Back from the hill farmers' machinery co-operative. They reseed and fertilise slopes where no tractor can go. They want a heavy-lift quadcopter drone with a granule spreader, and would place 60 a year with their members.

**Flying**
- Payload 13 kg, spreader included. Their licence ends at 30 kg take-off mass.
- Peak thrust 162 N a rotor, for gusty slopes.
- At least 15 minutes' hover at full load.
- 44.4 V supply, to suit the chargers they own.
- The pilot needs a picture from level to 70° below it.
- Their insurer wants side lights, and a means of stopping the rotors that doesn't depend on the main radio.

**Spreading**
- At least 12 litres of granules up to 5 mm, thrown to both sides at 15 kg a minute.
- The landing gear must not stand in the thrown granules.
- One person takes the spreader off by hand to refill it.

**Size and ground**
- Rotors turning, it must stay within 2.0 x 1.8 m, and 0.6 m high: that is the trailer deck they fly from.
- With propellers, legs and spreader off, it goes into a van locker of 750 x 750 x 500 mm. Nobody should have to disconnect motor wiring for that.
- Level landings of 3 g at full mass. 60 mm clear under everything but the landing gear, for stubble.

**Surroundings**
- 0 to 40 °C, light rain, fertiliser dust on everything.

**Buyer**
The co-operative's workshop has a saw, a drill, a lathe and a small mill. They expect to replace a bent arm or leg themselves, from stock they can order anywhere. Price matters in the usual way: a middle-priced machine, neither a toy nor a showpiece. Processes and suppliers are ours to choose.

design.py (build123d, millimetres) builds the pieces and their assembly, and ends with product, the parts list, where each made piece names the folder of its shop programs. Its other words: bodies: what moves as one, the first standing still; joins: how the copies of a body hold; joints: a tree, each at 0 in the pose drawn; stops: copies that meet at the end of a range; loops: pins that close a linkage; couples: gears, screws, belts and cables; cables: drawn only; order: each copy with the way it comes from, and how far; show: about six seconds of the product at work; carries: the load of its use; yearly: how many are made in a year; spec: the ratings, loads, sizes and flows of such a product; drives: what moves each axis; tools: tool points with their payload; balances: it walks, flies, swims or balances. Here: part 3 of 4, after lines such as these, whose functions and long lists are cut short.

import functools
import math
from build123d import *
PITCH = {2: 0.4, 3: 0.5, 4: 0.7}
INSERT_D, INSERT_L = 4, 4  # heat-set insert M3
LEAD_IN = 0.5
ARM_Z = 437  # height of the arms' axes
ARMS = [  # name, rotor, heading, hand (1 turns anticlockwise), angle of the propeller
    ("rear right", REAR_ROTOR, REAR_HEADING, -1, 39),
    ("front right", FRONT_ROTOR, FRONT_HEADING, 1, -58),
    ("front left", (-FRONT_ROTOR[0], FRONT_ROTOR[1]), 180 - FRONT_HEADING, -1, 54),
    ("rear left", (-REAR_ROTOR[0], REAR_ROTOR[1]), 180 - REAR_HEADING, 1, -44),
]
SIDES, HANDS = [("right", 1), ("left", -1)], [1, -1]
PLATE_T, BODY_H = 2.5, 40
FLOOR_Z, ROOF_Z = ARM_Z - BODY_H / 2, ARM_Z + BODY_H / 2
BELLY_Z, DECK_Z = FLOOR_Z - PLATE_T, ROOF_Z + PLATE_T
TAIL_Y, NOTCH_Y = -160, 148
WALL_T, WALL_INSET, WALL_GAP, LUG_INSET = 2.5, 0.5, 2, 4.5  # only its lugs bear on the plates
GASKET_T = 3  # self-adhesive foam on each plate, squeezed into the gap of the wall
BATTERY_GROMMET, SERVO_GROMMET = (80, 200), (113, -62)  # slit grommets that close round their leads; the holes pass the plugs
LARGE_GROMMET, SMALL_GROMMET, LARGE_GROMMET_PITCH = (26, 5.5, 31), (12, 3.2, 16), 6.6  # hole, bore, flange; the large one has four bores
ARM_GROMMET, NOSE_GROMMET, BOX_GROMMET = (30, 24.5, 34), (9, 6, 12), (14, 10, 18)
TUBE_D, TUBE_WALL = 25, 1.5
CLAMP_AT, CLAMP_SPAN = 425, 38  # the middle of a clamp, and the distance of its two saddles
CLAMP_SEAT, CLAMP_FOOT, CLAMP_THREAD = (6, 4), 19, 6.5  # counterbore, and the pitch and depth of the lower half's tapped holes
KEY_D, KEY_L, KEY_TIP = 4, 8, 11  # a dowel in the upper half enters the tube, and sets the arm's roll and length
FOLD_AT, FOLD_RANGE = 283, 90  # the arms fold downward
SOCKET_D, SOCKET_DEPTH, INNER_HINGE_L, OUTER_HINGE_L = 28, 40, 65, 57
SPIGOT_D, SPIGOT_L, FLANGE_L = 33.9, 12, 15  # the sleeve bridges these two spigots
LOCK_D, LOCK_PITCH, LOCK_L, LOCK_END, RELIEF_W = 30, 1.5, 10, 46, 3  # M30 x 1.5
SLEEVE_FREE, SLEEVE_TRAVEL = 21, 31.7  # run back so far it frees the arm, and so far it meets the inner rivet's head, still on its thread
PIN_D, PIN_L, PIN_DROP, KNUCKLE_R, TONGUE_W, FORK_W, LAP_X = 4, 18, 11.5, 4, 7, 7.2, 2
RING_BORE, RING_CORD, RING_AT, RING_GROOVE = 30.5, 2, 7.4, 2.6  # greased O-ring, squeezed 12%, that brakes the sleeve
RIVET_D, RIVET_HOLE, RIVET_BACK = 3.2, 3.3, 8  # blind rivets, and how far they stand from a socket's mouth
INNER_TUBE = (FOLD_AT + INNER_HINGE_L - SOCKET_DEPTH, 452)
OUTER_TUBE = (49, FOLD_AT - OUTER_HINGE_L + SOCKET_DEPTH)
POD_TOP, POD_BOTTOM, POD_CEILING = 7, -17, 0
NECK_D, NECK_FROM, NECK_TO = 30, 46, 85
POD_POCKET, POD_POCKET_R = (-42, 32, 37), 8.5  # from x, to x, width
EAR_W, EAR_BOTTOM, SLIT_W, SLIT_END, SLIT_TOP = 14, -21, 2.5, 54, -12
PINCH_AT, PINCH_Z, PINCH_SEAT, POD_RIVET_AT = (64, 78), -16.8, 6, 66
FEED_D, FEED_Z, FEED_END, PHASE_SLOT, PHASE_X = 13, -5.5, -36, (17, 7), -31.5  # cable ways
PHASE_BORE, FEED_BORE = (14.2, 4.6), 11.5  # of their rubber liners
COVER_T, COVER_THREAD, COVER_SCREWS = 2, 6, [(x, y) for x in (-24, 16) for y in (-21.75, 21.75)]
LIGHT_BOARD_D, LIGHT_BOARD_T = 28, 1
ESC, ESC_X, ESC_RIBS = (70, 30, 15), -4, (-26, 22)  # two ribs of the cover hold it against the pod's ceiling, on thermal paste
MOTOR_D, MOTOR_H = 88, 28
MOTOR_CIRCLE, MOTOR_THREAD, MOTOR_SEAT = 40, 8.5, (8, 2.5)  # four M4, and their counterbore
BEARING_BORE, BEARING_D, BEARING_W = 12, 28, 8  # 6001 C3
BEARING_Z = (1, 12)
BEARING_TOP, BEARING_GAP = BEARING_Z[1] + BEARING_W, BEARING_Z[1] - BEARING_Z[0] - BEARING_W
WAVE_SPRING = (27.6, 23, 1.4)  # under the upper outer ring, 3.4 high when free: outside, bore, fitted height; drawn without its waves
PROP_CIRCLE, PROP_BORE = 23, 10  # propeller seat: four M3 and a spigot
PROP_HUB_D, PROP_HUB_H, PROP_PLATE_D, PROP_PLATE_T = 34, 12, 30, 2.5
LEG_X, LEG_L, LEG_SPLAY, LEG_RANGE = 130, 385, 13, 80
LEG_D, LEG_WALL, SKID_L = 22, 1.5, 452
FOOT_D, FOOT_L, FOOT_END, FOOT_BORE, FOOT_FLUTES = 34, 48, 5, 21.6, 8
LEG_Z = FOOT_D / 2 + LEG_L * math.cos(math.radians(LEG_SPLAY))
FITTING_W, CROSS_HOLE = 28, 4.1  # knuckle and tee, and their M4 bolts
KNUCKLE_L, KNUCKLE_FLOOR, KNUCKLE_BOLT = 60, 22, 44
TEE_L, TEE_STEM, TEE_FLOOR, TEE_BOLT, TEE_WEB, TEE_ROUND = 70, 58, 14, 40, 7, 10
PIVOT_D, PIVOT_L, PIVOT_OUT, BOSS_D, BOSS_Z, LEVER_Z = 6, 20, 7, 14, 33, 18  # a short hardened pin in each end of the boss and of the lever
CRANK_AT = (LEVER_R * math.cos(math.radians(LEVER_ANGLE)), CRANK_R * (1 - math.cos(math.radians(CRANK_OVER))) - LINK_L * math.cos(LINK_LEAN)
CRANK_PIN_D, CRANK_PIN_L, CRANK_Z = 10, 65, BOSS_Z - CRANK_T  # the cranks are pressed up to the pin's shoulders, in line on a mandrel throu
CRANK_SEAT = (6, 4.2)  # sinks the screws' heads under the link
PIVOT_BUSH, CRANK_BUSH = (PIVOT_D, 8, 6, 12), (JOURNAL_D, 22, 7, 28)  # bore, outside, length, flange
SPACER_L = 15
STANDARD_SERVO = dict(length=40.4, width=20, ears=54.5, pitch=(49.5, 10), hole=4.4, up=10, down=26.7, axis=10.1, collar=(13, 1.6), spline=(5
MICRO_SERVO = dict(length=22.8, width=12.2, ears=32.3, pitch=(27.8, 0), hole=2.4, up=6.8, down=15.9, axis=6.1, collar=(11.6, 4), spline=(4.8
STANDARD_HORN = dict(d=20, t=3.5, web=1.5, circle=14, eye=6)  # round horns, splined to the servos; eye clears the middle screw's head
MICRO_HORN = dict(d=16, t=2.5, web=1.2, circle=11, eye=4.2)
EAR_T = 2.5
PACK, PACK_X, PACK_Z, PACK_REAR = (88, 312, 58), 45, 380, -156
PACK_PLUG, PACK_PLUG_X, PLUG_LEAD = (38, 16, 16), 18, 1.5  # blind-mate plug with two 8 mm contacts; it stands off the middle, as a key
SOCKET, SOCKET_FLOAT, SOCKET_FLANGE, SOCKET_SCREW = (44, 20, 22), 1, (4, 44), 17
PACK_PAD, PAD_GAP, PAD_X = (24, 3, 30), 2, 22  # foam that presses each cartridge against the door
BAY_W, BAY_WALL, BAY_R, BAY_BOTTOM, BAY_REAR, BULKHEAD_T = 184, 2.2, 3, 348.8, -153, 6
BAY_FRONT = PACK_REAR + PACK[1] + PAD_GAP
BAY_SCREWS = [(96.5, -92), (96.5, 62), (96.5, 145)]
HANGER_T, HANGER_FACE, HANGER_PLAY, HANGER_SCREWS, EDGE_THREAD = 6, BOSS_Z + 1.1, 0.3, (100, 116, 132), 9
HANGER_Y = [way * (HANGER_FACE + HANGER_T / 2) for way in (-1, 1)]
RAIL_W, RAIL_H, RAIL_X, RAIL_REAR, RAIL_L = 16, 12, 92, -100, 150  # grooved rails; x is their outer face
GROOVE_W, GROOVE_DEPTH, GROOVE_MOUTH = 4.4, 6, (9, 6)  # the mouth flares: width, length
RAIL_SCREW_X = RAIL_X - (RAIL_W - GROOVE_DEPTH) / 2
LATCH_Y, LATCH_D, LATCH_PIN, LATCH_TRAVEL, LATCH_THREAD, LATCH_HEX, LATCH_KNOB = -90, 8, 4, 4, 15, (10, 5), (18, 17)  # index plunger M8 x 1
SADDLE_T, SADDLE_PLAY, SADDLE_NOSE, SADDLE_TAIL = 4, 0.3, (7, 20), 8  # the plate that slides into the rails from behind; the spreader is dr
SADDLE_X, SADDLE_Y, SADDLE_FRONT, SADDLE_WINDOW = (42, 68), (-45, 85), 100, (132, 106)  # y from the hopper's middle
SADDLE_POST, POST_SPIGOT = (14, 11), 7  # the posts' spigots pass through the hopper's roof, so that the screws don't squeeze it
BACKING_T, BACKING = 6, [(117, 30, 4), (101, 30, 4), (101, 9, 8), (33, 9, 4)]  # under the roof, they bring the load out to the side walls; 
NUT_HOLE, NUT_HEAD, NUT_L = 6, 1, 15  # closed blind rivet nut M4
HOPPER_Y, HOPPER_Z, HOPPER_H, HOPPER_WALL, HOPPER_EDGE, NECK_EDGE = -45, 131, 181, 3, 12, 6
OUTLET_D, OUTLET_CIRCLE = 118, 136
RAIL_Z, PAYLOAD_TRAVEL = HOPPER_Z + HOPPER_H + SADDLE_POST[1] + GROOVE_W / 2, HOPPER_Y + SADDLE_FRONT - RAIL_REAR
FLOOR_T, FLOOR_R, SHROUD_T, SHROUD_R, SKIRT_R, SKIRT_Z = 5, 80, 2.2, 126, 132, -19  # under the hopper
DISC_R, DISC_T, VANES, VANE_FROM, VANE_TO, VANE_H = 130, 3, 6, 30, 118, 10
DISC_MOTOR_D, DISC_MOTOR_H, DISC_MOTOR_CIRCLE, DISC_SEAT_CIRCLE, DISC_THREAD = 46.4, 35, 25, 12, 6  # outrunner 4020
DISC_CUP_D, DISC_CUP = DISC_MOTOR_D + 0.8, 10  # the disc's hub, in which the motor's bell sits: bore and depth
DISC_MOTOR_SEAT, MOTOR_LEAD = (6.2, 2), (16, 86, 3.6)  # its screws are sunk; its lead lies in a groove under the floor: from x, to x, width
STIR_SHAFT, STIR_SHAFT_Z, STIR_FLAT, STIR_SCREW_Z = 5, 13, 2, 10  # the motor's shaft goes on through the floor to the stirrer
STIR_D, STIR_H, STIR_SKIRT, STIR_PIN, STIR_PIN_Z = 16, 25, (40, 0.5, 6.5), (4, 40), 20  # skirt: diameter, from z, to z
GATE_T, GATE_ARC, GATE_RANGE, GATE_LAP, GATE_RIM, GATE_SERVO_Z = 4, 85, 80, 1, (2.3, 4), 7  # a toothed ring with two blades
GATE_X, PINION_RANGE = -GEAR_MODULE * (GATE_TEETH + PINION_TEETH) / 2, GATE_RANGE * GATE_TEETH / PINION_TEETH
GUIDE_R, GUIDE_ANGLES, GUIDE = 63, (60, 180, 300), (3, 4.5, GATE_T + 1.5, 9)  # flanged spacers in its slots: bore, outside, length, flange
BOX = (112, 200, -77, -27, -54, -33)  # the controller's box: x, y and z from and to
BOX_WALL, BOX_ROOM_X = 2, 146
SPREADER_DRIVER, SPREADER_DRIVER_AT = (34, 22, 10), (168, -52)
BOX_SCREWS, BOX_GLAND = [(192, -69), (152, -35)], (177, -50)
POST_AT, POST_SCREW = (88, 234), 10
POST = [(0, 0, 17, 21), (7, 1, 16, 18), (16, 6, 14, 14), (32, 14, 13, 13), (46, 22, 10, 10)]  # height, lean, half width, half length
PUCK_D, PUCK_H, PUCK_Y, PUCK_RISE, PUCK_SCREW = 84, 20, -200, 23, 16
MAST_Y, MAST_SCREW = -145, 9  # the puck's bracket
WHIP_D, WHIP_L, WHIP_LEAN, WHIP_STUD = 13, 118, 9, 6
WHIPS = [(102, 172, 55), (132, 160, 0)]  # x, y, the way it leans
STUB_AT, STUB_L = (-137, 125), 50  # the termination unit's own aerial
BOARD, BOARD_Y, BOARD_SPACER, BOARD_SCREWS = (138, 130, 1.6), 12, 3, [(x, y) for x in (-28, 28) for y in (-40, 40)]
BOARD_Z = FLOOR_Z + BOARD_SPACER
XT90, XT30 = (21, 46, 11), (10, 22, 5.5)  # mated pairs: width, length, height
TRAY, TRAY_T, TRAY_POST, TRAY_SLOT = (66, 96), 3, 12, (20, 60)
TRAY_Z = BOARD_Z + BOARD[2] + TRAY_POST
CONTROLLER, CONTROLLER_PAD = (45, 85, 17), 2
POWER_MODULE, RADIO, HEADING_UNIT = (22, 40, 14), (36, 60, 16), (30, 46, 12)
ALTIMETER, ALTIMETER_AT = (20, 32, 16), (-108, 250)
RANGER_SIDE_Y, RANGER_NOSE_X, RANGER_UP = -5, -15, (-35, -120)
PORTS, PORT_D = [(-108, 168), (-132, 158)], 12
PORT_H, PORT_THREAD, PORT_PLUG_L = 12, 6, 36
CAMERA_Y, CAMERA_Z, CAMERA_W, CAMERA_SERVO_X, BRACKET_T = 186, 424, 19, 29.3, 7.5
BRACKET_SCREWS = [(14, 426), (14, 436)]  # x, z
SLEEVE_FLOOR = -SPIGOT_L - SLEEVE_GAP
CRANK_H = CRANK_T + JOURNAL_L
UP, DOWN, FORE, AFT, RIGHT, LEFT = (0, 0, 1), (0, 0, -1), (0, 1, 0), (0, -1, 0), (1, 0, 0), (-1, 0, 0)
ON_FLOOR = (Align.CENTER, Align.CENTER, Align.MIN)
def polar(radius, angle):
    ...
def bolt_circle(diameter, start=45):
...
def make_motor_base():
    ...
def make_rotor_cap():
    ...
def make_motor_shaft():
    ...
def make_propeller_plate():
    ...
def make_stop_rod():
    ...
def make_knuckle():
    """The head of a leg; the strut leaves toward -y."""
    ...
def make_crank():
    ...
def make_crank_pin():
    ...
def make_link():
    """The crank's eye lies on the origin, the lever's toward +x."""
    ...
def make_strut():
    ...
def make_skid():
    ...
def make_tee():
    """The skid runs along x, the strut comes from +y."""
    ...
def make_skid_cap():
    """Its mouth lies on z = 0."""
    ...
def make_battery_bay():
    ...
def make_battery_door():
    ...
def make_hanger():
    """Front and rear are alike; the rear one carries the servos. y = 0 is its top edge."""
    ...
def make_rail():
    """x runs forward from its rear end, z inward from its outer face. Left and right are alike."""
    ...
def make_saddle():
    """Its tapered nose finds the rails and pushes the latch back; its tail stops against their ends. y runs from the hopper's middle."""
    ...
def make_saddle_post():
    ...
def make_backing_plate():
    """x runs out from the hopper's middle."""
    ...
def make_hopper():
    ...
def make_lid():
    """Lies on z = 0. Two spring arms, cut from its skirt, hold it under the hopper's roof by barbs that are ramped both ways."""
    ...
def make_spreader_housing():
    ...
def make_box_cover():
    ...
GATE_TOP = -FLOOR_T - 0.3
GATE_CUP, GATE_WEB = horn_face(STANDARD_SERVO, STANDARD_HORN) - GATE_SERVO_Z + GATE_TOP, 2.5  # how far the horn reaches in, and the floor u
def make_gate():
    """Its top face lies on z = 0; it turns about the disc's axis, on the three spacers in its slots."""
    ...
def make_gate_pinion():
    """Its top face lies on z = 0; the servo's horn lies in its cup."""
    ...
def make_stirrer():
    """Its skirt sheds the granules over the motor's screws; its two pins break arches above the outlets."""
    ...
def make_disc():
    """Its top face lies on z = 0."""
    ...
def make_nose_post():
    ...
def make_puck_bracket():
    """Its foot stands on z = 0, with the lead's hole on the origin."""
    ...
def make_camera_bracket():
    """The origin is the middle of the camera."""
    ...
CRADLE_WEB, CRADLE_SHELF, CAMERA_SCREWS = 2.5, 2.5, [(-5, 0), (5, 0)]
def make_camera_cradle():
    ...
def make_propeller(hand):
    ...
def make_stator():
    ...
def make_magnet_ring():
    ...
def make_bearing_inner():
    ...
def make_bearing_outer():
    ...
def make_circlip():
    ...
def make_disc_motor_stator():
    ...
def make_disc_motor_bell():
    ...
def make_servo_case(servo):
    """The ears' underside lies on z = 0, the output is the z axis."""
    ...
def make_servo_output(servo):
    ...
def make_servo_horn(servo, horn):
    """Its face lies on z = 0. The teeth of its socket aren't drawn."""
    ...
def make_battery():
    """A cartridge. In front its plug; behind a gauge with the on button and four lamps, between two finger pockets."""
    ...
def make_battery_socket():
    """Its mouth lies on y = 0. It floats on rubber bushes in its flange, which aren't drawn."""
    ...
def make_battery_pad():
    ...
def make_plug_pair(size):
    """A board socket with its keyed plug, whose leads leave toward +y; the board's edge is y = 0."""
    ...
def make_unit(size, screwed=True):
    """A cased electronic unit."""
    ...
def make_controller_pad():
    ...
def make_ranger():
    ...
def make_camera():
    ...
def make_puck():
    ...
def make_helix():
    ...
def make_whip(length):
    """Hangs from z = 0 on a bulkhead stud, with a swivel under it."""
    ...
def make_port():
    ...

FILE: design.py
def make_port_plug():
    """Coupling nut, grip and cord guard hang from z = 0."""
    with BuildPart() as plug:
        bosses(PORT_D, PORT_THREAD, [(0, 0, 0)])
        for diameter, length in ((15, 10), (13, PORT_PLUG_L - 10), (8, PORT_PLUG_L)):
            bosses(diameter, length, [(0, 0, 0)], DOWN)
    return plug.part


# ================================================================ bought: fasteners
def hex_socket(across, top, depth):
    with Locations((0, 0, top - depth / 2)):
        add(Solid.extrude(Face(Wire.make_polygon([(*polar(across / math.sqrt(3), 60 * k), -depth / 2) for k in range(6)])), (0, 0, depth)), mode=Mode.SUBTRACT)


@functools.cache
def make_button_screw(size, length):
    section = half_section([(0, -length), (size / 2, -length, 0.3), (size / 2, 0), (0.95 * size, 0), (0.95 * size, 0.1 * size),
                            (0.75 * size, 0.37 * size), (0.42 * size, 0.55 * size), (0, 0.55 * size)])
    with BuildPart() as screw:
        revolve(section, Axis.Z)
        hex_socket(size / 2 + 0.5, 0.55 * size, 0.35 * size)
    return screw.part


@functools.cache
def make_cap_screw(size, length):
    head = {2: 3.8, 3: 5.5, 4: 7}[size]
    section = half_section([(0, -length), (size / 2, -length, 0.3), (size / 2, 0), (head / 2, 0), (head / 2, size, 0.3), (0, size)])
    with BuildPart() as screw:
        revolve(section, Axis.Z)
        hex_socket({2: 1.5, 3: 2.5, 4: 3}[size], size, size / 2)
    return screw.part


def make_countersunk_screw(size, length):
    section = half_section([(0, -length), (size / 2, -length, 0.3), (size / 2, -0.62 * size), (1.12 * size, 0), (0, 0)])
    with BuildPart() as screw:
        revolve(section, Axis.Z)
        hex_socket(size / 2 + 0.5, 0, size / 2)
    return screw.part


@functools.cache
def make_tapping_screw(size, length):
    section = half_section([(0, -length), (0.1 * size, -length), (size / 2, 0.8 * size - length), (size / 2, 0), (0.95 * size, 0), (0.95 * size, 0.83 * size, 0.3 * size), (0, 0.83 * size)])
    with BuildPart() as screw:
        revolve(section, Axis.Z)
    return screw.part


def make_set_screw(size, length):
    section = half_section([(0, -length), (size / 2, -length, LEAD_IN), (size / 2, 0), (0, 0)])
    with BuildPart() as screw:
        revolve(section, Axis.Z)
        hex_socket(size / 2, 0, size / 2)
    return screw.part


def make_latch_body():
    """Its hexagon stands on z = 0."""
    with BuildPart() as body:
        bosses(LATCH_D, LATCH_THREAD, [(0, 0, 0)], DOWN)
        chamfer(body.edges().group_by(Axis.Z)[0], 0.6)
        with BuildSketch():
            RegularPolygon(LATCH_HEX[0] / 2, 6, major_radius=False)
        extrude(amount=LATCH_HEX[1])
        Hole(LATCH_PIN / 2 + 0.03)
    return body.part


def make_latch_plunger():
    low, (knob, height) = LATCH_HEX[1], LATCH_KNOB
    section = half_section([(0, -LATCH_THREAD - LATCH_TRAVEL), (LATCH_PIN / 2, -LATCH_THREAD - LATCH_TRAVEL, 0.3), (LATCH_PIN / 2, low), (0.3 * knob, low),
                            (0.3 * knob, low + 0.35 * height), (knob / 2, low + 0.6 * height), (knob / 2, low + height, 3), (0, low + height)])
    with BuildPart() as plunger:
        revolve(section, Axis.Z)
    return plunger.part


def make_nut(size, across, height, collar=0):
    with BuildPart() as nut:
        with BuildSketch():
            RegularPolygon(across / 2, 6, major_radius=False)
        extrude(amount=height)
        if collar:
            bosses(across - 0.4, collar, [(0, 0, height)])
        Hole(size / 2)
    return nut.part


def make_spacer(outside, bore, length):
    with BuildPart() as spacer:
        Cylinder(outside / 2, length, align=ON_FLOOR)
        Hole(bore / 2)
    return spacer.part


def make_insert():
    with BuildPart() as insert:
        bosses(INSERT_D, INSERT_L, [(0, 0, 0)], DOWN)
        Hole(1.5)
    return insert.part


def make_dowel(diameter, length):
    with BuildPart() as dowel:
        Cylinder(diameter / 2, length, align=ON_FLOOR)
        chamfer(dowel.edges().filter_by(GeomType.CIRCLE), diameter / 10)
    return dowel.part


def make_rivet(grip):
    """A blind rivet, as set."""
    body = RIVET_D / 2
    section = half_section([(1, -grip - RIVET_D), (1.7, -grip - RIVET_D), (2.3, -grip - 1.3), (2.1, -grip - 0.3), (body, -grip), (body, 0), (3.35, 0), (3.35, 0.45), (2.1, 1.1), (1, 1.3)])
    with BuildPart() as rivet:
        revolve(section, Axis.Z)
    return rivet.part


def make_rivet_nut():
    section = half_section([(0, -NUT_L), (NUT_HOLE / 2, -NUT_L, 0.4), (NUT_HOLE / 2, 0), (4.5, 0), (4.5, NUT_HEAD), (2.35, NUT_HEAD), (2.35, -5.5), (2, -5.5),
                            (2, 1.5 - NUT_L), (0, 1.5 - NUT_L)])
    with BuildPart() as nut:
        revolve(section, Axis.Z)
    return nut.part


def make_bush(bore, outside, length, flange):
    section = half_section([(bore / 2 + 0.02, 1 - length), (outside / 2, 1 - length, 0.4), (outside / 2, 0), (flange / 2, 0), (flange / 2, 1), (bore / 2 + 0.02, 1, 0.3)])
    with BuildPart() as bush:
        revolve(section, Axis.Z)
    return bush.part


def make_grommet(hole, bore, flange, panel=PLATE_T, bores=((0, 0),)):
    """Pushed in from above; a barb catches under the panel."""
    section = half_section([(0, 1.5), (0, -panel - 2), (hole / 2 - 0.5, -panel - 2), (hole / 2 + 0.7, -panel),
                            (hole / 2, -panel), (hole / 2, 0), (flange / 2, 0), (flange / 2, 1.5, 0.6)])
    with BuildPart() as grommet:
        revolve(section, Axis.Z)
        holes(bore, panel + 3.5, at_height(bores, 1.5))
    return grommet.part


def make_phase_bush():
    with BuildPart() as bush:
        with BuildSketch():
            SlotOverall(*PHASE_SLOT, rotation=90)
            SlotOverall(*PHASE_BORE, rotation=90, mode=Mode.SUBTRACT)
        extrude(amount=POD_TOP - POD_CEILING)
    return bush.part


def make_o_ring():
    with BuildPart() as ring:
        Torus((RING_BORE + RING_CORD) / 2, RING_CORD / 2)
    return ring.part


# ================================================================ where the copies stand
FLIP, ALONG_X = Rot(180, 0, 0), Rot(0, 90, 0)


def facing(point, way, x_dir=None):
    return Location(Plane(point, x_dir=x_dir, z_dir=way))


def upright(points, z):
    return [Pos(x, y, z) for x, y in points]


def inverted(points, z):
    return [Pos(x, y, z) * FLIP for x, y in points]


def within(frames, *places):
    return [frame * place for frame in frames for place in places]


def in_leg(side, x, y, aft, way, x_dir=UP):
    """A place in a retract: x outward and y up from its pivot, and how far aft."""
    return facing((side * (LEG_X + x), -aft, LEG_Z + y), way, x_dir)


HINGES = within(ARM_FRAMES, Pos(-FOLD_AT, 0, 0) * ALONG_X)
MOTORS = within(ARM_FRAMES, Pos(0, 0, POD_TOP))
ROTORS = [Pos(*rotor, ARM_Z + POD_TOP) * Rot(0, 0, angle) for _, rotor, _, _, angle in ARMS]
PROPELLERS = {hand: [rotor * Pos(0, 0, MOTOR_H) for rotor, arm in zip(ROTORS, ARMS) if arm[3] == hand] for hand in (1, -1)}
POD_COVERS = within(ARM_FRAMES, Pos(0, 0, POD_BOTTOM - COVER_T))
RIVET_AT = (FOLD_AT + INNER_HINGE_L - RIVET_BACK, FOLD_AT - OUTER_HINGE_L + RIVET_BACK)

RETRACTS = [facing((side * LEG_X, 0, LEG_Z), (0, -side, 0), (side, 0, 0)) for side in HANDS]
KNUCKLES = within(RETRACTS, Rot(0, 0, LEG_SPLAY))
SKIDS = within(KNUCKLES, Pos(0, -LEG_L, 0))
TEES = within(SKIDS, ALONG_X)
CROSS_BOLTS = [place for knuckle, tee in zip(KNUCKLES, TEES) for place in (knuckle * Pos(0, -KNUCKLE_BOLT), tee, tee * Pos(0, TEE_BOLT))]
CAP_MOUTH = SKID_L / 2 - FOOT_L + FOOT_END
LEG_FACES = [(side, aft) for side in HANDS for aft in (1, -1)]
THROWS, LINK_WAYS = [{side: (side * (b[0] - a[0]), 0, b[1] - a[1]) for side in HANDS} for a, b in ((CRANK_AT, CRANK_PIN), (CRANK_PIN, LEVER_PIN))]
CRANKS = [in_leg(side, *CRANK_AT, aft * CRANK_Z, (0, -aft, 0), THROWS[side]) for side, aft in LEG_FACES]
LINKS = [in_leg(side, *CRANK_PIN, aft * (LEVER_Z + CRANK_Z) / 2, AFT, LINK_WAYS[side]) for side, aft in LEG_FACES]
LEG_PINS = [in_leg(side, *at, aft * (face + PIVOT_OUT), (0, aft, 0)) for side, aft in LEG_FACES for at, face in (((0, 0), BOSS_Z), (LEVER_PIN, LEVER_Z))]
SERVO_Z = HANGER_FACE + HANGER_T + SPACER_L + EAR_T
RETRACT_SERVOS = [in_leg(side, *CRANK_AT, SERVO_Z, FORE, DOWN) for side in HANDS]

PACKS = [Pos(side * PACK_X, PACK_REAR + PACK[1] / 2, PACK_Z) * Rot(0, 90 - 90 * side, 0) for side in HANDS]
SOCKETS = [Pos(side * (PACK_X + PACK_PLUG_X), BAY_FRONT, PACK_Z) * Rot(0, 90 - 90 * side, 0) for side in HANDS]

LATCH = facing((RAIL_W - GROOVE_DEPTH - RAIL_X - LATCH_THREAD, LATCH_Y, RAIL_Z), LEFT, FORE)
SPREADER = Pos(0, HOPPER_Y, HOPPER_Z)
SADDLE_Z = HOPPER_H + SADDLE_POST[1]
BACKING_PLATES = [Pos(0, y, HOPPER_H - HOPPER_WALL - BACKING_T) * Rot(0, 0, 90 - 90 * side) for side in HANDS for y in SADDLE_Y]
DISC_MOTOR, DISC = SPREADER * Pos(0, 0, -FLOOR_T) * FLIP, SPREADER * Pos(0, 0, DISC_CUP - FLOOR_T - DISC_MOTOR_H)
GATE, PINION = [SPREADER * Pos(x, 0, GATE_TOP) for x in (0, GATE_X)]
GATE_SERVO = SPREADER * facing((GATE_X, 0, GATE_SERVO_Z), DOWN, AFT)

CAMERA = Pos(0, CAMERA_Y, CAMERA_Z)
CAMERA_SERVO = CAMERA * facing((CAMERA_SERVO_X, 0, 0), (-1, 0, 0), UP)
CAMERA_HORN = CAMERA_SERVO * Pos(0, 0, horn_face(MICRO_SERVO, MICRO_HORN))
HORNS = [*within(CRANKS[::2], Pos(0, 0, CRANK_H) * FLIP), GATE_SERVO * Pos(0, 0, horn_face(STANDARD_SERVO, STANDARD_HORN))]
BOARD_TOP = Pos(0, BOARD_Y, BOARD_Z + BOARD[2])
GROMMET_BORES = [(x * LARGE_GROMMET_PITCH / 2, y * LARGE_GROMMET_PITCH / 2) for x in (-1, 1) for y in (-1, 1)]
CONTROLLER_Z = TRAY_Z + TRAY_T + CONTROLLER_PAD

RANGERS = [*[Location(plane) for plane in WALL_RANGERS], Pos(*RANGER_UP, ROOF_Z)]


def copies(piece, places):
    return [place * piece for place in places]


if __name__ == "__main__":
    m3x8, lens, tapping_screw = make_button_screw(3, 8), make_lens(), make_tapping_screw(2.9, 9.5)
    standard_case, standard_output = make_servo_case(STANDARD_SERVO), make_servo_output(STANDARD_SERVO)
    assembly = Compound(children=[
        Pos(0, 0, BELLY_Z) * make_bottom_plate(),  # Bottom plate-1
        Pos(0, 0, ROOF_Z) * make_top_plate(),  # Top plate-1
        Pos(0, 0, FLOOR_Z) * make_front_wall(),  # Front wall-1
        Pos(0, 0, FLOOR_Z) * make_rear_wall(),  # Rear wall-1
        *copies(make_gasket(), [Pos(0, 0, z - GASKET_T / 2) for z in (FLOOR_Z + WALL_GAP / 2, ROOF_Z - WALL_GAP / 2)]),  # Gasket
        *copies(make_standoff(), upright(STANDOFFS, FLOOR_Z)),  # Standoff
        *copies(m3x8, upright(STANDOFFS + CLAMP_SCREWS, DECK_Z)),  # Top screw
        *copies(m3x8, inverted(STANDOFFS + CLAMP_FEET, BELLY_Z)),  # Bottom screw
        *copies(make_lower_clamp(), within(ARM_FRAMES, facing((-CLAMP_AT, 0, 0), RIGHT, AFT))),  # Lower clamp
        *copies(make_upper_clamp(), within(ARM_FRAMES, facing((-CLAMP_AT, 0, 0), RIGHT, FORE))),  # Upper clamp
        *copies(make_dowel(KEY_D, KEY_L), within(ARM_FRAMES, Pos(-CLAMP_AT - CLAMP_SPAN / 2, 0, KEY_TIP))),  # Arm key
        *copies(make_cap_screw(3, 25), inverted(CLAMP_SCREWS, FLOOR_Z + CLAMP_SEAT[1])),  # Clamp screw

        *copies(make_inner_tube(), within(ARM_FRAMES, Pos(-INNER_TUBE[1], 0, 0) * ALONG_X)),  # Inner tube
        *copies(make_inner_hinge(), HINGES),  # Inner hinge
        *copies(make_outer_hinge(), HINGES),  # Outer hinge
        *copies(make_dowel(PIN_D, PIN_L), within(HINGES, facing((PIN_DROP, -PIN_L / 2, 0), FORE))),  # Hinge pin
        *copies(make_o_ring(), within(HINGES, Pos(0, 0, -RING_AT - RING_GROOVE / 2))),  # Sleeve O-ring
        *copies(make_lock_sleeve(), HINGES),  # Lock sleeve
        *copies(make_outer_tube(), within(ARM_FRAMES, Pos(-OUTER_TUBE[1], 0, 0) * ALONG_X)),  # Outer tube
        *copies(make_rivet(SOCKET_D / 2 - TUBE_D / 2 + TUBE_WALL), within(ARM_FRAMES, *[Pos(-at, 0, SOCKET_D / 2) for at in RIVET_AT])),  # Hinge rivet

        *copies(make_pod(), ARM_FRAMES),  # Pod
        *copies(make_rivet(NECK_D / 2 - TUBE_D / 2 + TUBE_WALL), within(ARM_FRAMES, Pos(-POD_RIVET_AT, 0, NECK_D / 2))),  # Pod rivet
        *copies(make_cap_screw(3, 14), within(ARM_FRAMES, *[facing((-at, EAR_W / 2, PINCH_Z), FORE) for at in PINCH_AT])),  # Pinch screw
        *copies(make_unit(ESC, False), within(ARM_FRAMES, Pos(ESC_X, 0, POD_CEILING) * FLIP)),  # Speed controller
        *copies(make_phase_bush(), within(ARM_FRAMES, Pos(PHASE_X, 0, POD_CEILING))),  # Phase bush
        *copies(make_spacer(FEED_D, FEED_BORE, OUTER_TUBE[0] + POD_POCKET[0]), within(ARM_FRAMES, Pos(-OUTER_TUBE[0], 0, FEED_Z) * ALONG_X)),  # Feed sleeve
        *copies(make_pod_cover(), POD_COVERS),  # Pod cover
        *copies(make_button_screw(3, 6), within(POD_COVERS, *inverted(COVER_SCREWS, 0))),  # Cover screw
        *copies(lens, POD_COVERS[:2]),  # Green lens
        *copies(lens, POD_COVERS[2:]),  # Red lens
        *copies(make_light_board(), within(POD_COVERS, Pos(0, 0, LIGHT_BOARD_T) * FLIP)),  # Light board
        *copies(make_motor_base(), MOTORS),  # Motor base
        *copies(make_button_screw(4, 12), within(ARM_FRAMES, *inverted(bolt_circle(MOTOR_CIRCLE), POD_CEILING + MOTOR_SEAT[1]))),  # Motor screw
        *copies(make_stator(), MOTORS),  # Stator
        *copies(make_bearing_outer(), within(MOTORS, *[Pos(0, 0, z) for z in BEARING_Z])),  # Bearing outer ring
        *copies(make_bearing_inner(), within(ROTORS, *[Pos(0, 0, z) for z in BEARING_Z])),  # Bearing inner ring
        *copies(make_spacer(BEARING_BORE + 4, BEARING_BORE + 0.1, BEARING_GAP), within(ROTORS, Pos(0, 0, BEARING_Z[0] + BEARING_W))),  # Bearing spacer
        *copies(make_spacer(*WAVE_SPRING), within(MOTORS, Pos(0, 0, BEARING_Z[1] - WAVE_SPRING[2]))),  # Wave spring
        *copies(make_motor_shaft(), ROTORS),  # Motor shaft
        *copies(make_circlip(), within(ROTORS, Pos(0, 0, BEARING_Z[0] - 1))),  # Circlip
        *copies(make_rotor_cap(), ROTORS),  # Rotor cap
        *copies(make_magnet_ring(), ROTORS),  # Magnet ring
        *copies(make_propeller(-1), PROPELLERS[-1]),  # Clockwise propeller
        *copies(make_propeller(1), PROPELLERS[1]),  # Anticlockwise propeller
        *copies(make_propeller_plate(), within(ROTORS, Pos(0, 0, MOTOR_H + PROP_HUB_H))),  # Propeller plate
        *copies(make_cap_screw(3, 20), within(ROTORS, *upright(bolt_circle(PROP_CIRCLE), MOTOR_H + PROP_HUB_H + PROP_PLATE_T))),  # Propeller screw

        *copies(make_hanger(), [facing((0, y, BELLY_Z), AFT, RIGHT) for y in HANGER_Y]),  # Hanger
        *copies(make_button_screw(3, 10), upright(HANGER_HOLES, FLOOR_Z)),  # Hanger screw
        *copies(make_stop_rod(), [in_leg(side, *STOP_AT, 0, AFT) for side in HANDS]),  # Stop rod
        *copies(make_button_screw(4, 10), [in_leg(side, *STOP_AT, aft * (HANGER_FACE + HANGER_T), (0, -aft, 0)) for side, aft in LEG_FACES]),  # Stop screw
        *copies(make_bush(*PIVOT_BUSH), [in_leg(side, 0, 0, aft * HANGER_FACE, (0, aft, 0)) for side, aft in LEG_FACES]),  # Pivot bush
        *copies(make_bush(*CRANK_BUSH), [in_leg(side, *CRANK_AT, aft * HANGER_FACE, (0, aft, 0)) for side, aft in LEG_FACES]),  # Crank bush
        *copies(standard_case, RETRACT_SERVOS),  # Retract servo
        *copies(standard_output, RETRACT_SERVOS),  # Retract servo output
        *copies(make_spacer(6, 3.2, SPACER_L), within(RETRACT_SERVOS, *upright(servo_ears(STANDARD_SERVO), EAR_T))),  # Servo spacer
        *copies(make_cap_screw(3, 22), within(RETRACT_SERVOS, *inverted(servo_ears(STANDARD_SERVO), 0))),  # Servo screw
        *copies(make_servo_horn(STANDARD_SERVO, STANDARD_HORN), HORNS),  # Servo horn
        *copies(make_cap_screw(3, 5), HORNS),  # Horn screw
        *copies(make_crank(), CRANKS),  # Crank
        *copies(make_cap_screw(3, 16), within(CRANKS[::2], *inverted(horn_screws(STANDARD_HORN), CRANK_SEAT[1]))),  # Crank screw
        *copies(make_link(), LINKS),  # Link
        *copies(make_crank_pin(), [in_leg(side, *CRANK_PIN, 0, FORE) for side in HANDS]),  # Crank pin
        *copies(make_spacer(CRANK_PIN_D + 2, CRANK_PIN_D + 0.1, 2 * LEVER_Z), [in_leg(side, *CRANK_PIN, LEVER_Z, FORE) for side in HANDS]),  # Link spacer
        *copies(make_knuckle(), KNUCKLES),  # Knuckle
        *copies(make_dowel(PIVOT_D, PIVOT_L), LEG_PINS),  # Leg pin
        *copies(make_strut(), within(SKIDS, facing((0, TEE_FLOOR, 0), FORE, (1, 0, 0)))),  # Strut
        *copies(make_tee(), TEES),  # Tee
        *copies(make_skid(), SKIDS),  # Skid
        *copies(make_button_screw(4, 35), within(CROSS_BOLTS, Pos(0, 0, FITTING_W / 2))),  # Cross bolt
        *copies(make_nut(4, 7, 3.2, 1.8), within(CROSS_BOLTS, Pos(0, 0, -FITTING_W / 2) * FLIP)),  # Cross nut
        *copies(make_skid_cap(), within(SKIDS, Pos(0, 0, CAP_MOUTH), Pos(0, 0, -CAP_MOUTH) * FLIP)),  # Skid cap

        Pos(0, 0, BELLY_Z) * make_battery_bay(),  # Battery bay-1
        *copies(make_insert(), upright(both_sides(BAY_SCREWS), BELLY_Z)),  # Bay insert
        *copies(make_button_screw(3, 6), upright(both_sides(BAY_SCREWS), FLOOR_Z)),  # Bay screw
        *copies(make_battery_socket(), SOCKETS),  # Battery socket
        *copies(tapping_screw, within(SOCKETS, *[facing((0, BULKHEAD_T + SOCKET_FLANGE[0], z), FORE) for z in (-SOCKET_SCREW, SOCKET_SCREW)])),  # Socket screw
        *copies(make_battery_pad(), upright(both_sides([(PAD_X, BAY_FRONT)]), PACK_Z)),  # Battery pad
        *copies(make_battery(), PACKS),  # Battery
        Pos(0, 0, BELLY_Z) * make_battery_door(),  # Battery door-1

        *copies(make_rail(), [facing((side * RAIL_X, RAIL_REAR, RAIL_Z), (-side, 0, 0), FORE) for side in HANDS]),  # Rail
        *copies(make_button_screw(3, 20), inverted([(side * RAIL_SCREW_X, y) for side in HANDS for y in HANGER_Y], RAIL_Z - RAIL_H / 2)),  # Rail screw
        LATCH * make_latch_body(),  # Latch body-1
        LATCH * make_latch_plunger(),  # Latch plunger-1
        facing((-RAIL_X, LATCH_Y, RAIL_Z), LEFT, FORE) * make_nut(LATCH_D, 13, 4),  # Latch nut-1
        SPREADER * Pos(0, 0, SADDLE_Z) * make_saddle(),  # Saddle-1
        *copies(make_saddle_post(), within([SPREADER], *upright(SADDLE_SCREWS, HOPPER_H))),  # Saddle post
        *copies(make_backing_plate(), within([SPREADER], *BACKING_PLATES)),  # Backing plate
        *copies(make_button_screw(4, 25), within([SPREADER], *upright(SADDLE_SCREWS, SADDLE_Z + SADDLE_T))),  # Saddle screw
        SPREADER * make_hopper(),  # Hopper-1
        *copies(make_rivet_nut(), within([SPREADER], *inverted(bolt_circle(OUTLET_CIRCLE), 0))),  # Rivet nut
        *copies(make_lid(), [SPREADER * Pos(0, 0, HOPPER_H) * Rot(0, 0, turn) for turn in (0, 180)]),  # Lid
        SPREADER * make_spreader_housing(),  # Spreader housing-1
        *copies(make_countersunk_screw(4, 16), within([SPREADER], *inverted(bolt_circle(OUTLET_CIRCLE), -FLOOR_T))),  # Housing screw
        DISC_MOTOR * make_disc_motor_stator(),  # Disc motor stator-1
        DISC_MOTOR * make_disc_motor_bell(),  # Disc motor bell-1
        *copies(make_button_screw(3, 6), within([SPREADER], *upright(bolt_circle(DISC_MOTOR_CIRCLE), -DISC_MOTOR_SEAT[1]))),  # Disc motor screw
        SPREADER * make_stirrer(),  # Stirrer-1
        SPREADER * facing((STIR_D / 2, 0, STIR_SCREW_Z), RIGHT) * make_set_screw(4, STIR_D / 2 - STIR_FLAT),  # Stirrer screw-1
        *copies(make_dowel(*STIR_PIN), [SPREADER * facing((0, 0, STIR_PIN_Z), way) for way in (FORE, AFT)]),  # Stirrer pin
        DISC * make_disc(),  # Disc-1
        *copies(m3x8, within([DISC], *inverted(bolt_circle(DISC_SEAT_CIRCLE, 0), -DISC_CUP - DISC_T))),  # Disc screw
        GATE_SERVO * standard_case,  # Gate servo-1
        GATE_SERVO * standard_output,  # Gate servo output-1
        *copies(tapping_screw, within([GATE_SERVO], *inverted(servo_ears(STANDARD_SERVO), 0))),  # Gate servo screw
        PINION * make_gate_pinion(),  # Gate pinion-1
        *copies(make_button_screw(3, 6), within([PINION], *inverted(horn_screws(STANDARD_HORN), -GATE_CUP - GATE_WEB))),  # Pinion screw
        GATE * make_gate(),  # Gate-1
        *copies(make_insert(), within([SPREADER], *inverted(GUIDES, -FLOOR_T))),  # Guide insert
        *copies(make_bush(*GUIDE), within([SPREADER], *inverted(GUIDES, 1 - FLOOR_T - GUIDE[2]))),  # Gate guide
        *copies(make_button_screw(3, 10), within([SPREADER], *inverted(GUIDES, -FLOOR_T - GUIDE[2]))),  # Guide screw
        SPREADER * Pos(*SPREADER_DRIVER_AT, BOX[4] + BOX_WALL) * make_unit(SPREADER_DRIVER, False),  # Spreader driver-1
        SPREADER * Pos(0, 0, BOX[5]) * make_box_cover(),  # Box cover-1
        *copies(tapping_screw, within([SPREADER], *upright(BOX_SCREWS, BOX[5] + BOX_WALL))),  # Box screw
        SPREADER * Pos(*BOX_GLAND, BOX[5] + BOX_WALL) * make_grommet(*BOX_GROMMET, BOX_WALL),  # Box grommet-1

        *copies(make_nose_post(), upright(both_sides([POST_AT]), DECK_Z)),  # Nose post
        *copies(make_helix(), upright(both_sides([(POST_AT[0], POST_AT[1] + POST[-1][1])]), DECK_Z + POST[-1][0])),  # Heading antenna
        Pos(0, MAST_Y, DECK_Z) * make_puck_bracket(),  # Puck bracket-1
        Pos(0, PUCK_Y, DECK_Z + PUCK_RISE) * make_puck(),  # Satellite puck-1
        *copies(m3x8, inverted(both_sides([(PUCK_SCREW, PUCK_Y)]), DECK_Z + PUCK_RISE - 4)),  # Puck screw
        *copies(make_insert(), inverted(POST_SCREWS + MAST_SCREWS, DECK_Z)),  # Mount insert
        *copies(make_button_screw(3, 6), inverted(POST_SCREWS + MAST_SCREWS, ROOF_Z)),  # Mount screw
        *copies(make_whip(WHIP_L), [Pos(x, y, BELLY_Z) * Rot(0, 0, lean) for x, y, lean in WHIPS]),  # Whip antenna
        Pos(*STUB_AT, BELLY_Z) * Rot(0, 0, 180) * make_whip(STUB_L),  # Termination antenna-1
        *copies(make_nut(WHIP_STUD, 10, 3), upright(AERIALS, FLOOR_Z)),  # Whip nut
        *copies(make_port(), upright(PORTS, BELLY_Z)),  # Payload socket
        *copies(make_nut(PORT_D, 18, 6), upright(PORTS, FLOOR_Z)),  # Socket nut
        Pos(*PORTS[0], BELLY_Z - PORT_H) * make_port_plug(),  # Payload plug-1
        *copies(make_grommet(*LARGE_GROMMET, bores=GROMMET_BORES), upright(both_sides([BATTERY_GROMMET]), FLOOR_Z)),  # Battery grommet
        *copies(make_grommet(*SMALL_GROMMET), upright(both_sides([SERVO_GROMMET]), FLOOR_Z)),  # Servo grommet
        *copies(make_grommet(*ARM_GROMMET, WALL_T), [Location(mouth) for mouth in ARM_MOUTHS]),  # Arm grommet
        Location(NOSE_MOUTH) * make_grommet(*NOSE_GROMMET, WALL_T),  # Nose grommet-1

        Pos(0, BOARD_Y, BOARD_Z) * make_distribution_board(),  # Distribution board-1
        *copies(make_plug_pair(XT90), within([BOARD_TOP], *BATTERY_PLUGS)),  # Battery plug
        *copies(make_plug_pair(XT90), within([BOARD_TOP], *MOTOR_PLUGS)),  # Motor plug
        *copies(make_plug_pair(XT30), within([BOARD_TOP], *MODULE_PLUGS)),  # Module plug
        *copies(make_spacer(6, 3.2, BOARD_SPACER), upright(BOARD_HOLES, FLOOR_Z)),  # Board spacer
        *copies(make_button_screw(3, 12), inverted(BOARD_HOLES, BELLY_Z)),  # Board screw
        *copies(make_nut(3, 5.5, TRAY_POST), upright(BOARD_HOLES, TRAY_Z - TRAY_POST)),  # Tray post
        Pos(0, BOARD_Y, TRAY_Z) * make_tray(),  # Tray-1
        *copies(m3x8, upright(BOARD_HOLES, TRAY_Z + TRAY_T)),  # Tray screw
        Pos(0, BOARD_Y, TRAY_Z + TRAY_T) * make_controller_pad(),  # Damping pad-1
        Pos(0, BOARD_Y, CONTROLLER_Z) * make_unit(CONTROLLER, False),  # Flight controller-1
        *copies(make_unit(POWER_MODULE), [place for _, place in UNITS[:2]]),  # Power module
        UNITS[2][1] * make_unit(RADIO),  # Radio-1
        UNITS[3][1] * make_unit(RADIO),  # Termination unit-1
        UNITS[4][1] * make_unit(HEADING_UNIT),  # Heading receiver-1
        UNITS[5][1] * make_unit(POWER_MODULE),  # Payload converter-1
        *copies(m3x8, inverted(UNIT_HOLES, BELLY_Z)),  # Unit screw
        Pos(*ALTIMETER_AT, BELLY_Z) * FLIP * make_unit(ALTIMETER),  # Altimeter-1
        *copies(m3x8, upright(ALTIMETER_HOLES, FLOOR_Z)),  # Altimeter screw
        *copies(make_ranger(), RANGERS),  # Distance sensor

        CAMERA * make_camera_bracket(),  # Camera bracket-1
        *copies(tapping_screw, [facing((x, NOTCH_Y - WALL_INSIDE, z), AFT) for x, z in BRACKET_SCREWS]),  # Bracket screw
        CAMERA_SERVO * make_servo_case(MICRO_SERVO),  # Camera servo-1
        CAMERA_SERVO * make_servo_output(MICRO_SERVO),  # Camera servo output-1
        *copies(make_tapping_screw(2.2, 9.5), within([CAMERA_SERVO], *upright(servo_ears(MICRO_SERVO), EAR_T))),  # Camera servo screw
        CAMERA_HORN * make_servo_horn(MICRO_SERVO, MICRO_HORN),  # Camera horn-1
        CAMERA_HORN * make_cap_screw(2, 4),  # Camera horn screw-1
        CAMERA * make_camera_cradle(),  # Camera cradle-1
        *copies(make_cap_screw(2, 5), within([CAMERA_HORN], *upright(horn_screws(MICRO_HORN), CRADLE_WEB))),  # Cradle screw
        CAMERA * make_camera(),  # Camera-1
        *copies(make_cap_screw(2, 6), within([CAMERA], *inverted(CAMERA_SCREWS, -CAMERA_W / 2 - CRADLE_SHELF))),  # Camera screw
    ])


# ================================================================ the product
BLACK, NYLON, GREY = "black anodised", "#2b2a3d plastic", "#85858c plastic"
AL, HARD_AL, LAMINATE = "aluminium 6061-T6", "aluminium 7075-T6", "phenolic laminate"
MADE = {
    (HARD_AL, "#34323f anodised"): ["Bottom plate", "Top plate"],
    (LAMINATE, "#34323f plastic"): ["Tray"],
    ("PA12", NYLON): ["Front wall", "Rear wall", "Battery bay", "Battery door"],
    ("PA12", "black plastic"): ["Pod cover", "Nose post", "Puck bracket", "Camera bracket", "Camera cradle", "Gate", "Gate pinion"],
    ("PA12", GREY): ["Lid", "Spreader housing", "Box cover"],
    ("PA12", "#b8352c plastic"): ["Disc"],
    ("HDPE", "#f4f2e8 plastic"): ["Hopper"],
    ("foam", "black rubber"): ["Gasket"],
    ("rubber EPDM", "#f03a1e rubber"): ["Skid cap"],
    ("FR4", "green"): ["Distribution board", "Light board"],
    ("stainless steel 303", "stainless steel"): ["Motor shaft", "Crank pin"],
    ("aluminium 6082-T6", BLACK): ["Inner tube", "Outer tube", "Strut", "Skid"],
    (AL, BLACK): ["Standoff", "Lower clamp", "Upper clamp", "Inner hinge", "Outer hinge", "Lock sleeve", "Pod", "Motor base", "Rotor cap", "Propeller plate",
                  "Crank", "Link", "Stop rod", "Knuckle", "Tee", "Hanger", "Rail", "Saddle", "Saddle post", "Backing plate", "Stirrer"]}
STANDARD = {  # screws in metal are set with thread locker, which isn't listed
    "ISO7380 M3x6": ["Cover screw", "Bay screw", "Mount screw", "Disc motor screw", "Pinion screw"],
    "ISO7380 M3x8": ["Top screw", "Bottom screw", "Disc screw", "Puck screw", "Tray screw", "Unit screw", "Altimeter screw"],
    "ISO7380 M3x10": ["Hanger screw", "Guide screw"], "ISO7380 M3x12": ["Board screw"], "ISO7380 M3x20": ["Rail screw"],
    "ISO7380 M4x10": ["Stop screw"], "ISO7380 M4x12": ["Motor screw"], "ISO7380 M4x25": ["Saddle screw"], "ISO7380 M4x35": ["Cross bolt"],
    "ISO4762 M2x4": ["Camera horn screw"], "ISO4762 M2x5": ["Cradle screw"], "ISO4762 M2x6": ["Camera screw"], "ISO4762 M3x5": ["Horn screw"],
    "ISO4762 M3x14": ["Pinch screw"], "ISO4762 M3x16": ["Crank screw"], "ISO4762 M3x22": ["Servo screw"],
    "ISO4762 M3x20": ["Propeller screw"], "ISO4762 M3x25": ["Clamp screw"], "ISO4026 M4x6": ["Stirrer screw"],
    "ISO10642 M4x16": ["Housing screw"], "ISO10511 M4": ["Cross nut"], "ISO4035 M6x0.75": ["Whip nut"], "ISO4035 M8x1": ["Latch nut"], "ISO4035 M12x1": ["Socket nut"],
    "TAPPING 2.9x9.5": ["Gate servo screw", "Box screw", "Bracket screw", "Socket screw"], "TAPPING 2.2x9.5": ["Camera servo screw"],
    "INSERT M3x4": ["Bay insert", "Mount insert", "Guide insert"],
    "ISO2338 4x8": ["Arm key"], "ISO2338 4x18": ["Hinge pin"], "ISO2338 4x40": ["Stirrer pin"],
    "ORING 30.5x2": ["Sleeve O-ring"], "BEARING 6001": ["Bearing outer ring", "Bearing inner ring"]}
STAINLESS = [  # grade A4, for all that fertiliser reaches
    "Saddle screw", "Housing screw", "Disc motor screw", "Disc screw", "Stirrer screw", "Stirrer pin", "Guide screw", "Pinion screw", "Horn screw", "Gate servo screw", "Box screw"]


def thread(d, places, depth, male=False, pitch=None):
    """Threads that start at the places and run along z."""
    return [{"male": male, "d": d, "pitch": pitch or PITCH[d], "from": [x, y, z], "to": [x, y, z + depth]} for x, y, z in places]


def bought(name, material, finish, grams, threads=None, **more):
    return {"bought": name, "material": material, "finish": finish, "grams": grams, **({"threads": threads} if threads else {}), **more}


def unit(name, grams, size=None):
    return bought(name, "aluminium", BLACK, grams, size and thread(3, at_height(unit_screws(size), 0), 6))


def servo_pieces(piece, name, servo, case, output):
    middle = thread(servo["screw"], [(0, 0, servo_tip(servo))], -servo["spline"][1] - 1)
    return {piece: bought(name, "pa6, glass-filled", "black plastic", case), f"{piece} output": bought(name, "brass", "brass", output, middle)}


def horn_piece(name, servo, horn, grams):
    return bought(name, "aluminium", BLACK, grams, thread(servo["screw"], at_height(bolt_circle(horn["circle"], 0), 0), -horn["t"]))


FRAMELESS = "frameless outrunner motor 8017, 24 slots, 28 poles, 120 KV, 60 V 70 A"
OUTRUNNER = "sealed brushless outrunner motor, stator 40 x 20, 140 KV, 12 V 12 A, stainless 5 mm shaft with a flat through its base"
RIVET, PLUNGER = "black aluminium blind rivet 3.2 x 6", "index plunger M8x1, pin 4, travel 4, no rest position"
pieces = {
    **{name: {"folder": name.lower().replace(" ", "_"), "material": material, "finish": finish} for (material, finish), names in MADE.items() for name in names},
    **{f"{colour} lens": {"folder": "lens", "material": "resin", "finish": f"{tint} plastic"} for colour, tint in (("Green", "#35d0b0"), ("Red", "#f0582a"))},
    **{name: {"bought": size, **({"finish": "blackened steel"} if size.startswith("ISO") else {})} for size, names in STANDARD.items() for name in names},
    **{name: {"bought": size, "material": "stainless steel 316", "finish": "stainless steel"} for size, names in STANDARD.items() for name in names if name in STAINLESS},
    **{f"{hand} propeller": bought(f"carbon propeller 29 x 9.5 inch, {hand.lower()}", "carbon fibre", "#16151c paint", 98) for hand in ("Clockwise", "Anticlockwise")},
    "Stator": bought(FRAMELESS, "copper on silicon steel", "copper", 350),

    "Magnet ring": bought(FRAMELESS, "steel and neodymium magnets", "blackened steel", 125),
    "Speed controller": unit("brushless speed controller 6S to 14S, 60 V 80 A, 100 V transistors, potted with its capacitors, bullet sockets, 12 V light output", 65),
    "Bearing spacer": bought("steel spacer ring 12 x 16 x 3, ground", "steel", "bright steel", 2),
    "Wave spring": bought("wave spring washer for bearing 6001, 27.6 x 23 x 0.3, 40 N", "spring steel", "bright steel", 0.43, flexible=True),
    "Leg pin": bought("hardened dowel pin 6 m6 x 20, steel, ISO 8734", "hardened steel, 60 HRC", "ground steel", 4.44),
    "Latch body": bought(PLUNGER, "zinc steel", "zinc steel", 6, thread(LATCH_D, [(0, 0, -1)], 1 - LATCH_THREAD, True, 1)),
    "Latch plunger": bought(PLUNGER, "steel pin, blackened, with a pa6 knob", "black", 6),
    "Circlip": bought("shaft circlip DIN 471 12 x 1, groove 11.5 x 1.1", "spring steel", "blackened steel", 0.5, flexible=True),
    "Hinge rivet": bought(RIVET, "aluminium", BLACK, 0.34, set=True),
    "Pod rivet": bought("black aluminium blind rivet 3.2 x 8", "aluminium", BLACK, 0.37, set=True),
    **servo_pieces("Retract servo", "hobby servo standard 65 g, digital, 270 deg, 3.2 N m", STANDARD_SERVO, 63.8, 1.2),
    **servo_pieces("Gate servo", "hobby servo standard 60 g, digital, waterproof, 270 deg, 2 N m", STANDARD_SERVO, 58.8, 1.2),
    **servo_pieces("Camera servo", "hobby servo micro 13 g, metal gears, 0.18 N m", MICRO_SERVO, 12.7, 0.69),
    "Servo horn": horn_piece("round aluminium horn, 25-tooth spline, four M3 on a 14 circle", STANDARD_SERVO, STANDARD_HORN, 2.6),
    "Camera horn": horn_piece("round aluminium horn, 21-tooth spline, four M2 on an 11 circle", MICRO_SERVO, MICRO_HORN, 1.3),
    "Phase bush": bought("rubber cable sleeve, outside 13, 7 long, pressed oval in its slot", "rubber", "black rubber", 0.4),
    "Feed sleeve": bought("rubber cable sleeve, outside 13, bore 11.5, 7 long", "rubber", "black rubber", 0.3),
    "Pivot bush": bought("flanged plain bush 6 x 8 x 6, flange 12, plastic", "acetal (POM)", "grey plastic", 0.28),
    "Crank bush": bought("flanged plain bush 20 x 22 x 7, flange 28, plastic", "acetal (POM)", "grey plastic", 0.97),
    "Gate guide": bought("flanged spacer M3, outside 4.5, 5.5 long, flange 9, stainless", "stainless steel 316", "stainless steel", 0.75),
    "Link spacer": bought("plain plastic sleeve 10 x 12 x 36", "acetal (POM)", "grey plastic", 1.7),
    "Servo spacer": bought("aluminium round spacer M3 x 15, plain, outside 6", "aluminium", BLACK, 0.82),
    "Board spacer": bought("nylon round spacer M3 x 3, plain, outside 6", "PA6", "white plastic", 0.07),
    "Tray post": bought("brass hexagon spacer M3 x 12, tapped through", "brass", "brass", 2.11, thread(3, [(0, 0, 0)], TRAY_POST)),
    "Rivet nut": bought("closed-end blind rivet nut M4, flat head, sheet 0.5-3, stainless", "stainless steel 316", "stainless steel", 2.2, thread(4, [(0, 0, -5.5)], 7 - NUT_L)),
    "Battery": bought("lithium polymer battery cartridge 44.4 V 13.5 Ah 200 A, two 6S batteries in a rigid case, with fuse, protection, thermistor, gauge and on button",
                      "lithium polymer cells", "#1c1b24 plastic", 3260),
    "Battery socket": bought("floating blind-mate battery socket 60 V 150 A, two 8 mm contacts, anti-spark, with leads", "PA6 and brass", "black plastic", 38),
    "Battery pad": bought("self-adhesive foam pad 24 x 30 x 3", "foam", "black rubber", 0.4),
    "Battery plug": bought("XT90PW board socket with its plug, 90 A", "PA6 and brass", "yellow plastic", 17),
    "Motor plug": bought("XT90PW board socket with its plug, 90 A", "PA6 and brass", "yellow plastic", 17),
    "Module plug": bought("XT30PW board socket with its plug, 30 A", "PA6 and brass", "yellow plastic", 2.5),
    "Battery grommet": bought("slit rubber grommet, hole 26, four bores 5.5, panel 2.5", "rubber", "black rubber", 3.8),
    "Servo grommet": bought("slit rubber grommet, hole 12, bore 3.2, panel 2.5", "rubber", "black rubber", 0.9),
    "Arm grommet": bought("push-in rubber grommet, hole 30, bore 24.5, panel 2.5", "rubber", "black rubber", 2),
    "Nose grommet": bought("push-in rubber grommet, hole 9, bore 6, panel 2.5", "rubber", "black rubber", 0.4),
    "Box grommet": bought("push-in rubber grommet, hole 14, bore 10, panel 2", "rubber", "black rubber", 0.7),
    "Damping pad": bought("self-adhesive damping pad 45 x 85 x 2", "foam", "grey rubber", 2),
    "Flight controller": unit("flight controller 5 V 3 W, three heated inertial units, two supply inputs", 90),
    "Power module": unit("power module 60 V in, fused, 5 V 3 A, 7.4 V 8 A and 12 V 1.5 A out, 100 W", 32, POWER_MODULE),
    "Payload converter": unit("converter 60 V in, fused, 12 V 8 A and 24 V 1 A out, each short-circuit proof, 120 W", 32, POWER_MODULE),
    "Radio": unit("2.4 GHz air unit for control and video, 12 V 8 W, two supply inputs", 70, RADIO),
    "Termination unit": unit("flight termination unit with its own receiver and cell, four throttle channels", 55, RADIO),
    "Heading receiver": unit("dual-antenna RTK satellite receiver 5 V 1 W", 28, HEADING_UNIT),
    "Altimeter": unit("radar altimeter 120 m, 5 V 1 W", 20, ALTIMETER),
    "Spreader driver": unit("spreader driver 12 V 8 A, CAN input, brushless and servo outputs", 18),
    "Distance sensor": bought("time-of-flight distance sensor 60 m, 5 V", "PC", "black plastic", 4),
    "Camera": bought("pilot's camera 1080p, 19 mm, 12 V 1 W", "aluminium", BLACK, 9, thread(2, at_height(CAMERA_SCREWS, -CAMERA_W / 2), 4.5)),
    "Satellite puck": bought("RTK satellite receiver with antenna and compass, 5 V", "ASA", "#15141a plastic", 70, thread(3, at_height(both_sides([(PUCK_SCREW, 0)]), 0), 6)),
    "Heading antenna": bought("helical satellite antenna with lead", "ASA", "black plastic", 8),
    "Whip antenna": bought("2.4 GHz whip antenna on an SMA bulkhead stud", "TPE", "black plastic", 16, thread(WHIP_STUD, [(0, 0, 0)], 8, True, 0.75)),
    "Termination antenna": bought("868 MHz stub antenna on an SMA bulkhead stud", "TPE", "black plastic", 9, thread(WHIP_STUD, [(0, 0, 0)], 8, True, 0.75)),
    "Payload socket": bought("M12 panel socket, L-coded, 5 poles, 63 V 16 A", "brass", "blackened steel", 14,
                             thread(PORT_D, [(0, 0, 0)], 11, True, 1) + thread(PORT_D, [(0, 0, -PORT_H)], PORT_THREAD + 1, False, 1)),
    "Payload plug": bought("M12 cable plug, L-coded, 5 poles, 63 V 16 A", "TPE and brass", "black plastic", 12, thread(PORT_D, [(0, 0, 0)], PORT_THREAD, True, 1)),
    "Disc motor stator": bought(OUTRUNNER, "copper on silicon steel", BLACK, 120, thread(3, at_height(bolt_circle(DISC_MOTOR_CIRCLE), 0), 4)),
    "Disc motor bell": bought(OUTRUNNER, "aluminium and steel", "grey anodised", 85, thread(3, at_height(bolt_circle(DISC_SEAT_CIRCLE, 0), DISC_MOTOR_H), -DISC_THREAD))}
pieces["Inner hinge"]["threads"] = thread(LOCK_D, [(0, 0, -LOCK_END)], LOCK_END - SPIGOT_L - RELIEF_W, True, LOCK_PITCH)
pieces["Lock sleeve"]["threads"] = thread(LOCK_D, [(0, 0, SLEEVE_FLOOR)], -LOCK_L, False, LOCK_PITCH)
pieces["Rail"]["threads"] = thread(LATCH_D, [(LATCH_Y - RAIL_REAR, 0, 0)], RAIL_W, False, 1)


def some(piece, count, set_number=0):
    """The names of a piece's copies, in sets of count."""
    return [f"{piece}-{set_number * count + k + 1}" for k in range(count)]


def point(frame, *local):
    return [round(v, 4) for v in (frame * Pos(*local)).position]


def heading(frame, *local):
    return [round(v, 6) for v in (frame * Pos(*local)).position - frame.position]


def put(names, way=None, travel=30):
    return {"put": [names] if isinstance(names, str) else names, **({"from": list(way), "travel": travel} if way else {})}


def group(name, *steps):
    return {"group": name, "steps": list(steps)}


bodies, joins, joints, stops, loops, drives, order = {"frame": []}, [], [], [], [], [], []
propellers = {hand: iter(some(f"{name} propeller", 2)) for hand, name in ((-1, "Clockwise"), (1, "Anticlockwise"))}
propeller_names = [next(propellers[arm[3]]) for arm in ARMS]

for k, ((name, _, _, hand, _), frame, lens_name) in enumerate(zip(ARMS, ARM_FRAMES, some("Green lens", 2) + some("Red lens", 2))):
    (inner_tube, inner, outer, pin, o_ring, sleeve, outer_tube, pod, pod_rivet, esc, bush, liner, cover, light, base, stator, shaft, circlip, cap, magnets, plate) = (
        f"{piece}-{k + 1}" for piece in (
            "Inner tube", "Inner hinge", "Outer hinge", "Hinge pin", "Sleeve O-ring", "Lock sleeve", "Outer tube", "Pod", "Pod rivet", "Speed controller",
            "Phase bush", "Feed sleeve", "Pod cover", "Light board", "Motor base", "Stator", "Motor shaft", "Circlip", "Rotor cap", "Magnet ring", "Propeller plate"))
    key, spacer, spring = (f"{piece}-{k + 1}" for piece in ("Arm key", "Bearing spacer", "Wave spring"))
    rivets, outer_rings, inner_rings = some("Hinge rivet", 2, k), some("Bearing outer ring", 2, k), some("Bearing inner ring", 2, k)
    outward, inward, across = heading(frame, 1, 0, 0), heading(frame, -1, 0, 0), heading(frame, 0, 1, 0)
    bodies[f"{name} arm"] = [outer, pin, outer_tube, rivets[1], pod, pod_rivet, esc, bush, liner, cover, lens_name, light, base, stator, spring, *outer_rings,
                             *some("Pinch screw", 2, k), *some("Cover screw", 4, k), *some("Motor screw", 4, k)]
    bodies[f"{name} sleeve"] = [sleeve]
    bodies[f"{name} rotor"] = [shaft, circlip, cap, magnets, propeller_names[k], plate, spacer, *inner_rings, *some("Propeller screw", 4, k)]
    joins += [
        *[[clamp, inner_tube, "clamp"] for clamp in some("Lower clamp", 1, k) + some("Upper clamp", 1, k)],
        [key, f"Upper clamp-{k + 1}", "press"], [inner_tube, inner, "glue"], [outer_tube, outer, "glue"], [pin, outer, "press"], [pod, outer_tube, "clamp"],
        [bush, pod, "glue"], [liner, pod, "glue"], [lens_name, cover, "glue"], [light, lens_name, "glue"], [stator, base, "glue"], [magnets, cap, "glue"], [shaft, cap, "press"],
        *[[ring, shaft, "press"] for ring in inner_rings], [circlip, shaft, "snap"]]
    free, unscrewed = (360 * way / LOCK_PITCH for way in (SLEEVE_FREE, SLEEVE_TRAVEL))
    joints += [
        {"name": f"{name} fold", "type": "hinge", "on": "frame", "moves": f"{name} arm", "at": point(frame, -FOLD_AT, 0, -PIN_DROP), "axis": across,
         "range": [0, FOLD_RANGE], "after": {f"{name} lock": -free}, "holds_by": [sleeve, outer]},
        {"name": f"{name} lock", "type": "screw", "on": "frame", "moves": f"{name} sleeve", "at": point(frame, -FOLD_AT, 0, 0), "axis": outward,
         "pitch": LOCK_PITCH, "range": [-unscrewed, 0], "holds_by": [o_ring, sleeve]},
        {"name": f"{name} rotor", "type": "hinge", "on": f"{name} arm", "moves": f"{name} rotor", "at": point(frame, 0, 0, POD_TOP), "axis": [0, 0, hand]}]
    stops += [{"joint": f"{name} fold", "at": at, "between": [outer, inner]} for at in (0, FOLD_RANGE)]
    stops += [{"joint": f"{name} lock", "at": at, "between": [sleeve, other]} for at, other in ((0, outer), (-unscrewed, rivets[0]))]
    drives += [{"joint": f"{name} rotor", "by": [stator, magnets], "rated": 2.7, "peak": 5.3, "speed": 27600, "brake": False}]
    order += [
        group(f"{name} bell", put(cap), put(shaft, UP, 40), put(magnets, DOWN), put([outer_rings[1], inner_rings[1]], DOWN), put(spacer, DOWN)),
        group(f"{name} light", put(lens_name), put(light, UP), put(cover, UP)),
        group(f"{name} clamp", put(f"Upper clamp-{k + 1}"), put(key, UP, 15)),
        group(f"{name} drive", put(base), put(spring, UP), put(stator, UP), put(f"@{name} bell", UP, 40), put([outer_rings[0], inner_rings[0]], DOWN),
              put(circlip, DOWN), put(pod, DOWN), put(some("Motor screw", 4, k), DOWN, 40), put(bush, DOWN), put(esc, DOWN), put(liner, inward, 50),
              put(f"@{name} light", DOWN), put(some("Cover screw", 4, k), DOWN)),
        group(f"{name} boom", put(inner), put(o_ring, outward, 20), put(outer, outward), put(pin, across), put(sleeve, inward, 90),
              put(inner_tube, inward, 50), put(outer_tube, outward, 50), put(rivets, UP), put(f"@{name} drive", outward, 50),
              put(pod_rivet, UP), put(some("Pinch screw", 2, k), across))]

HANGERS, leg_steps = some("Hanger", 2), []
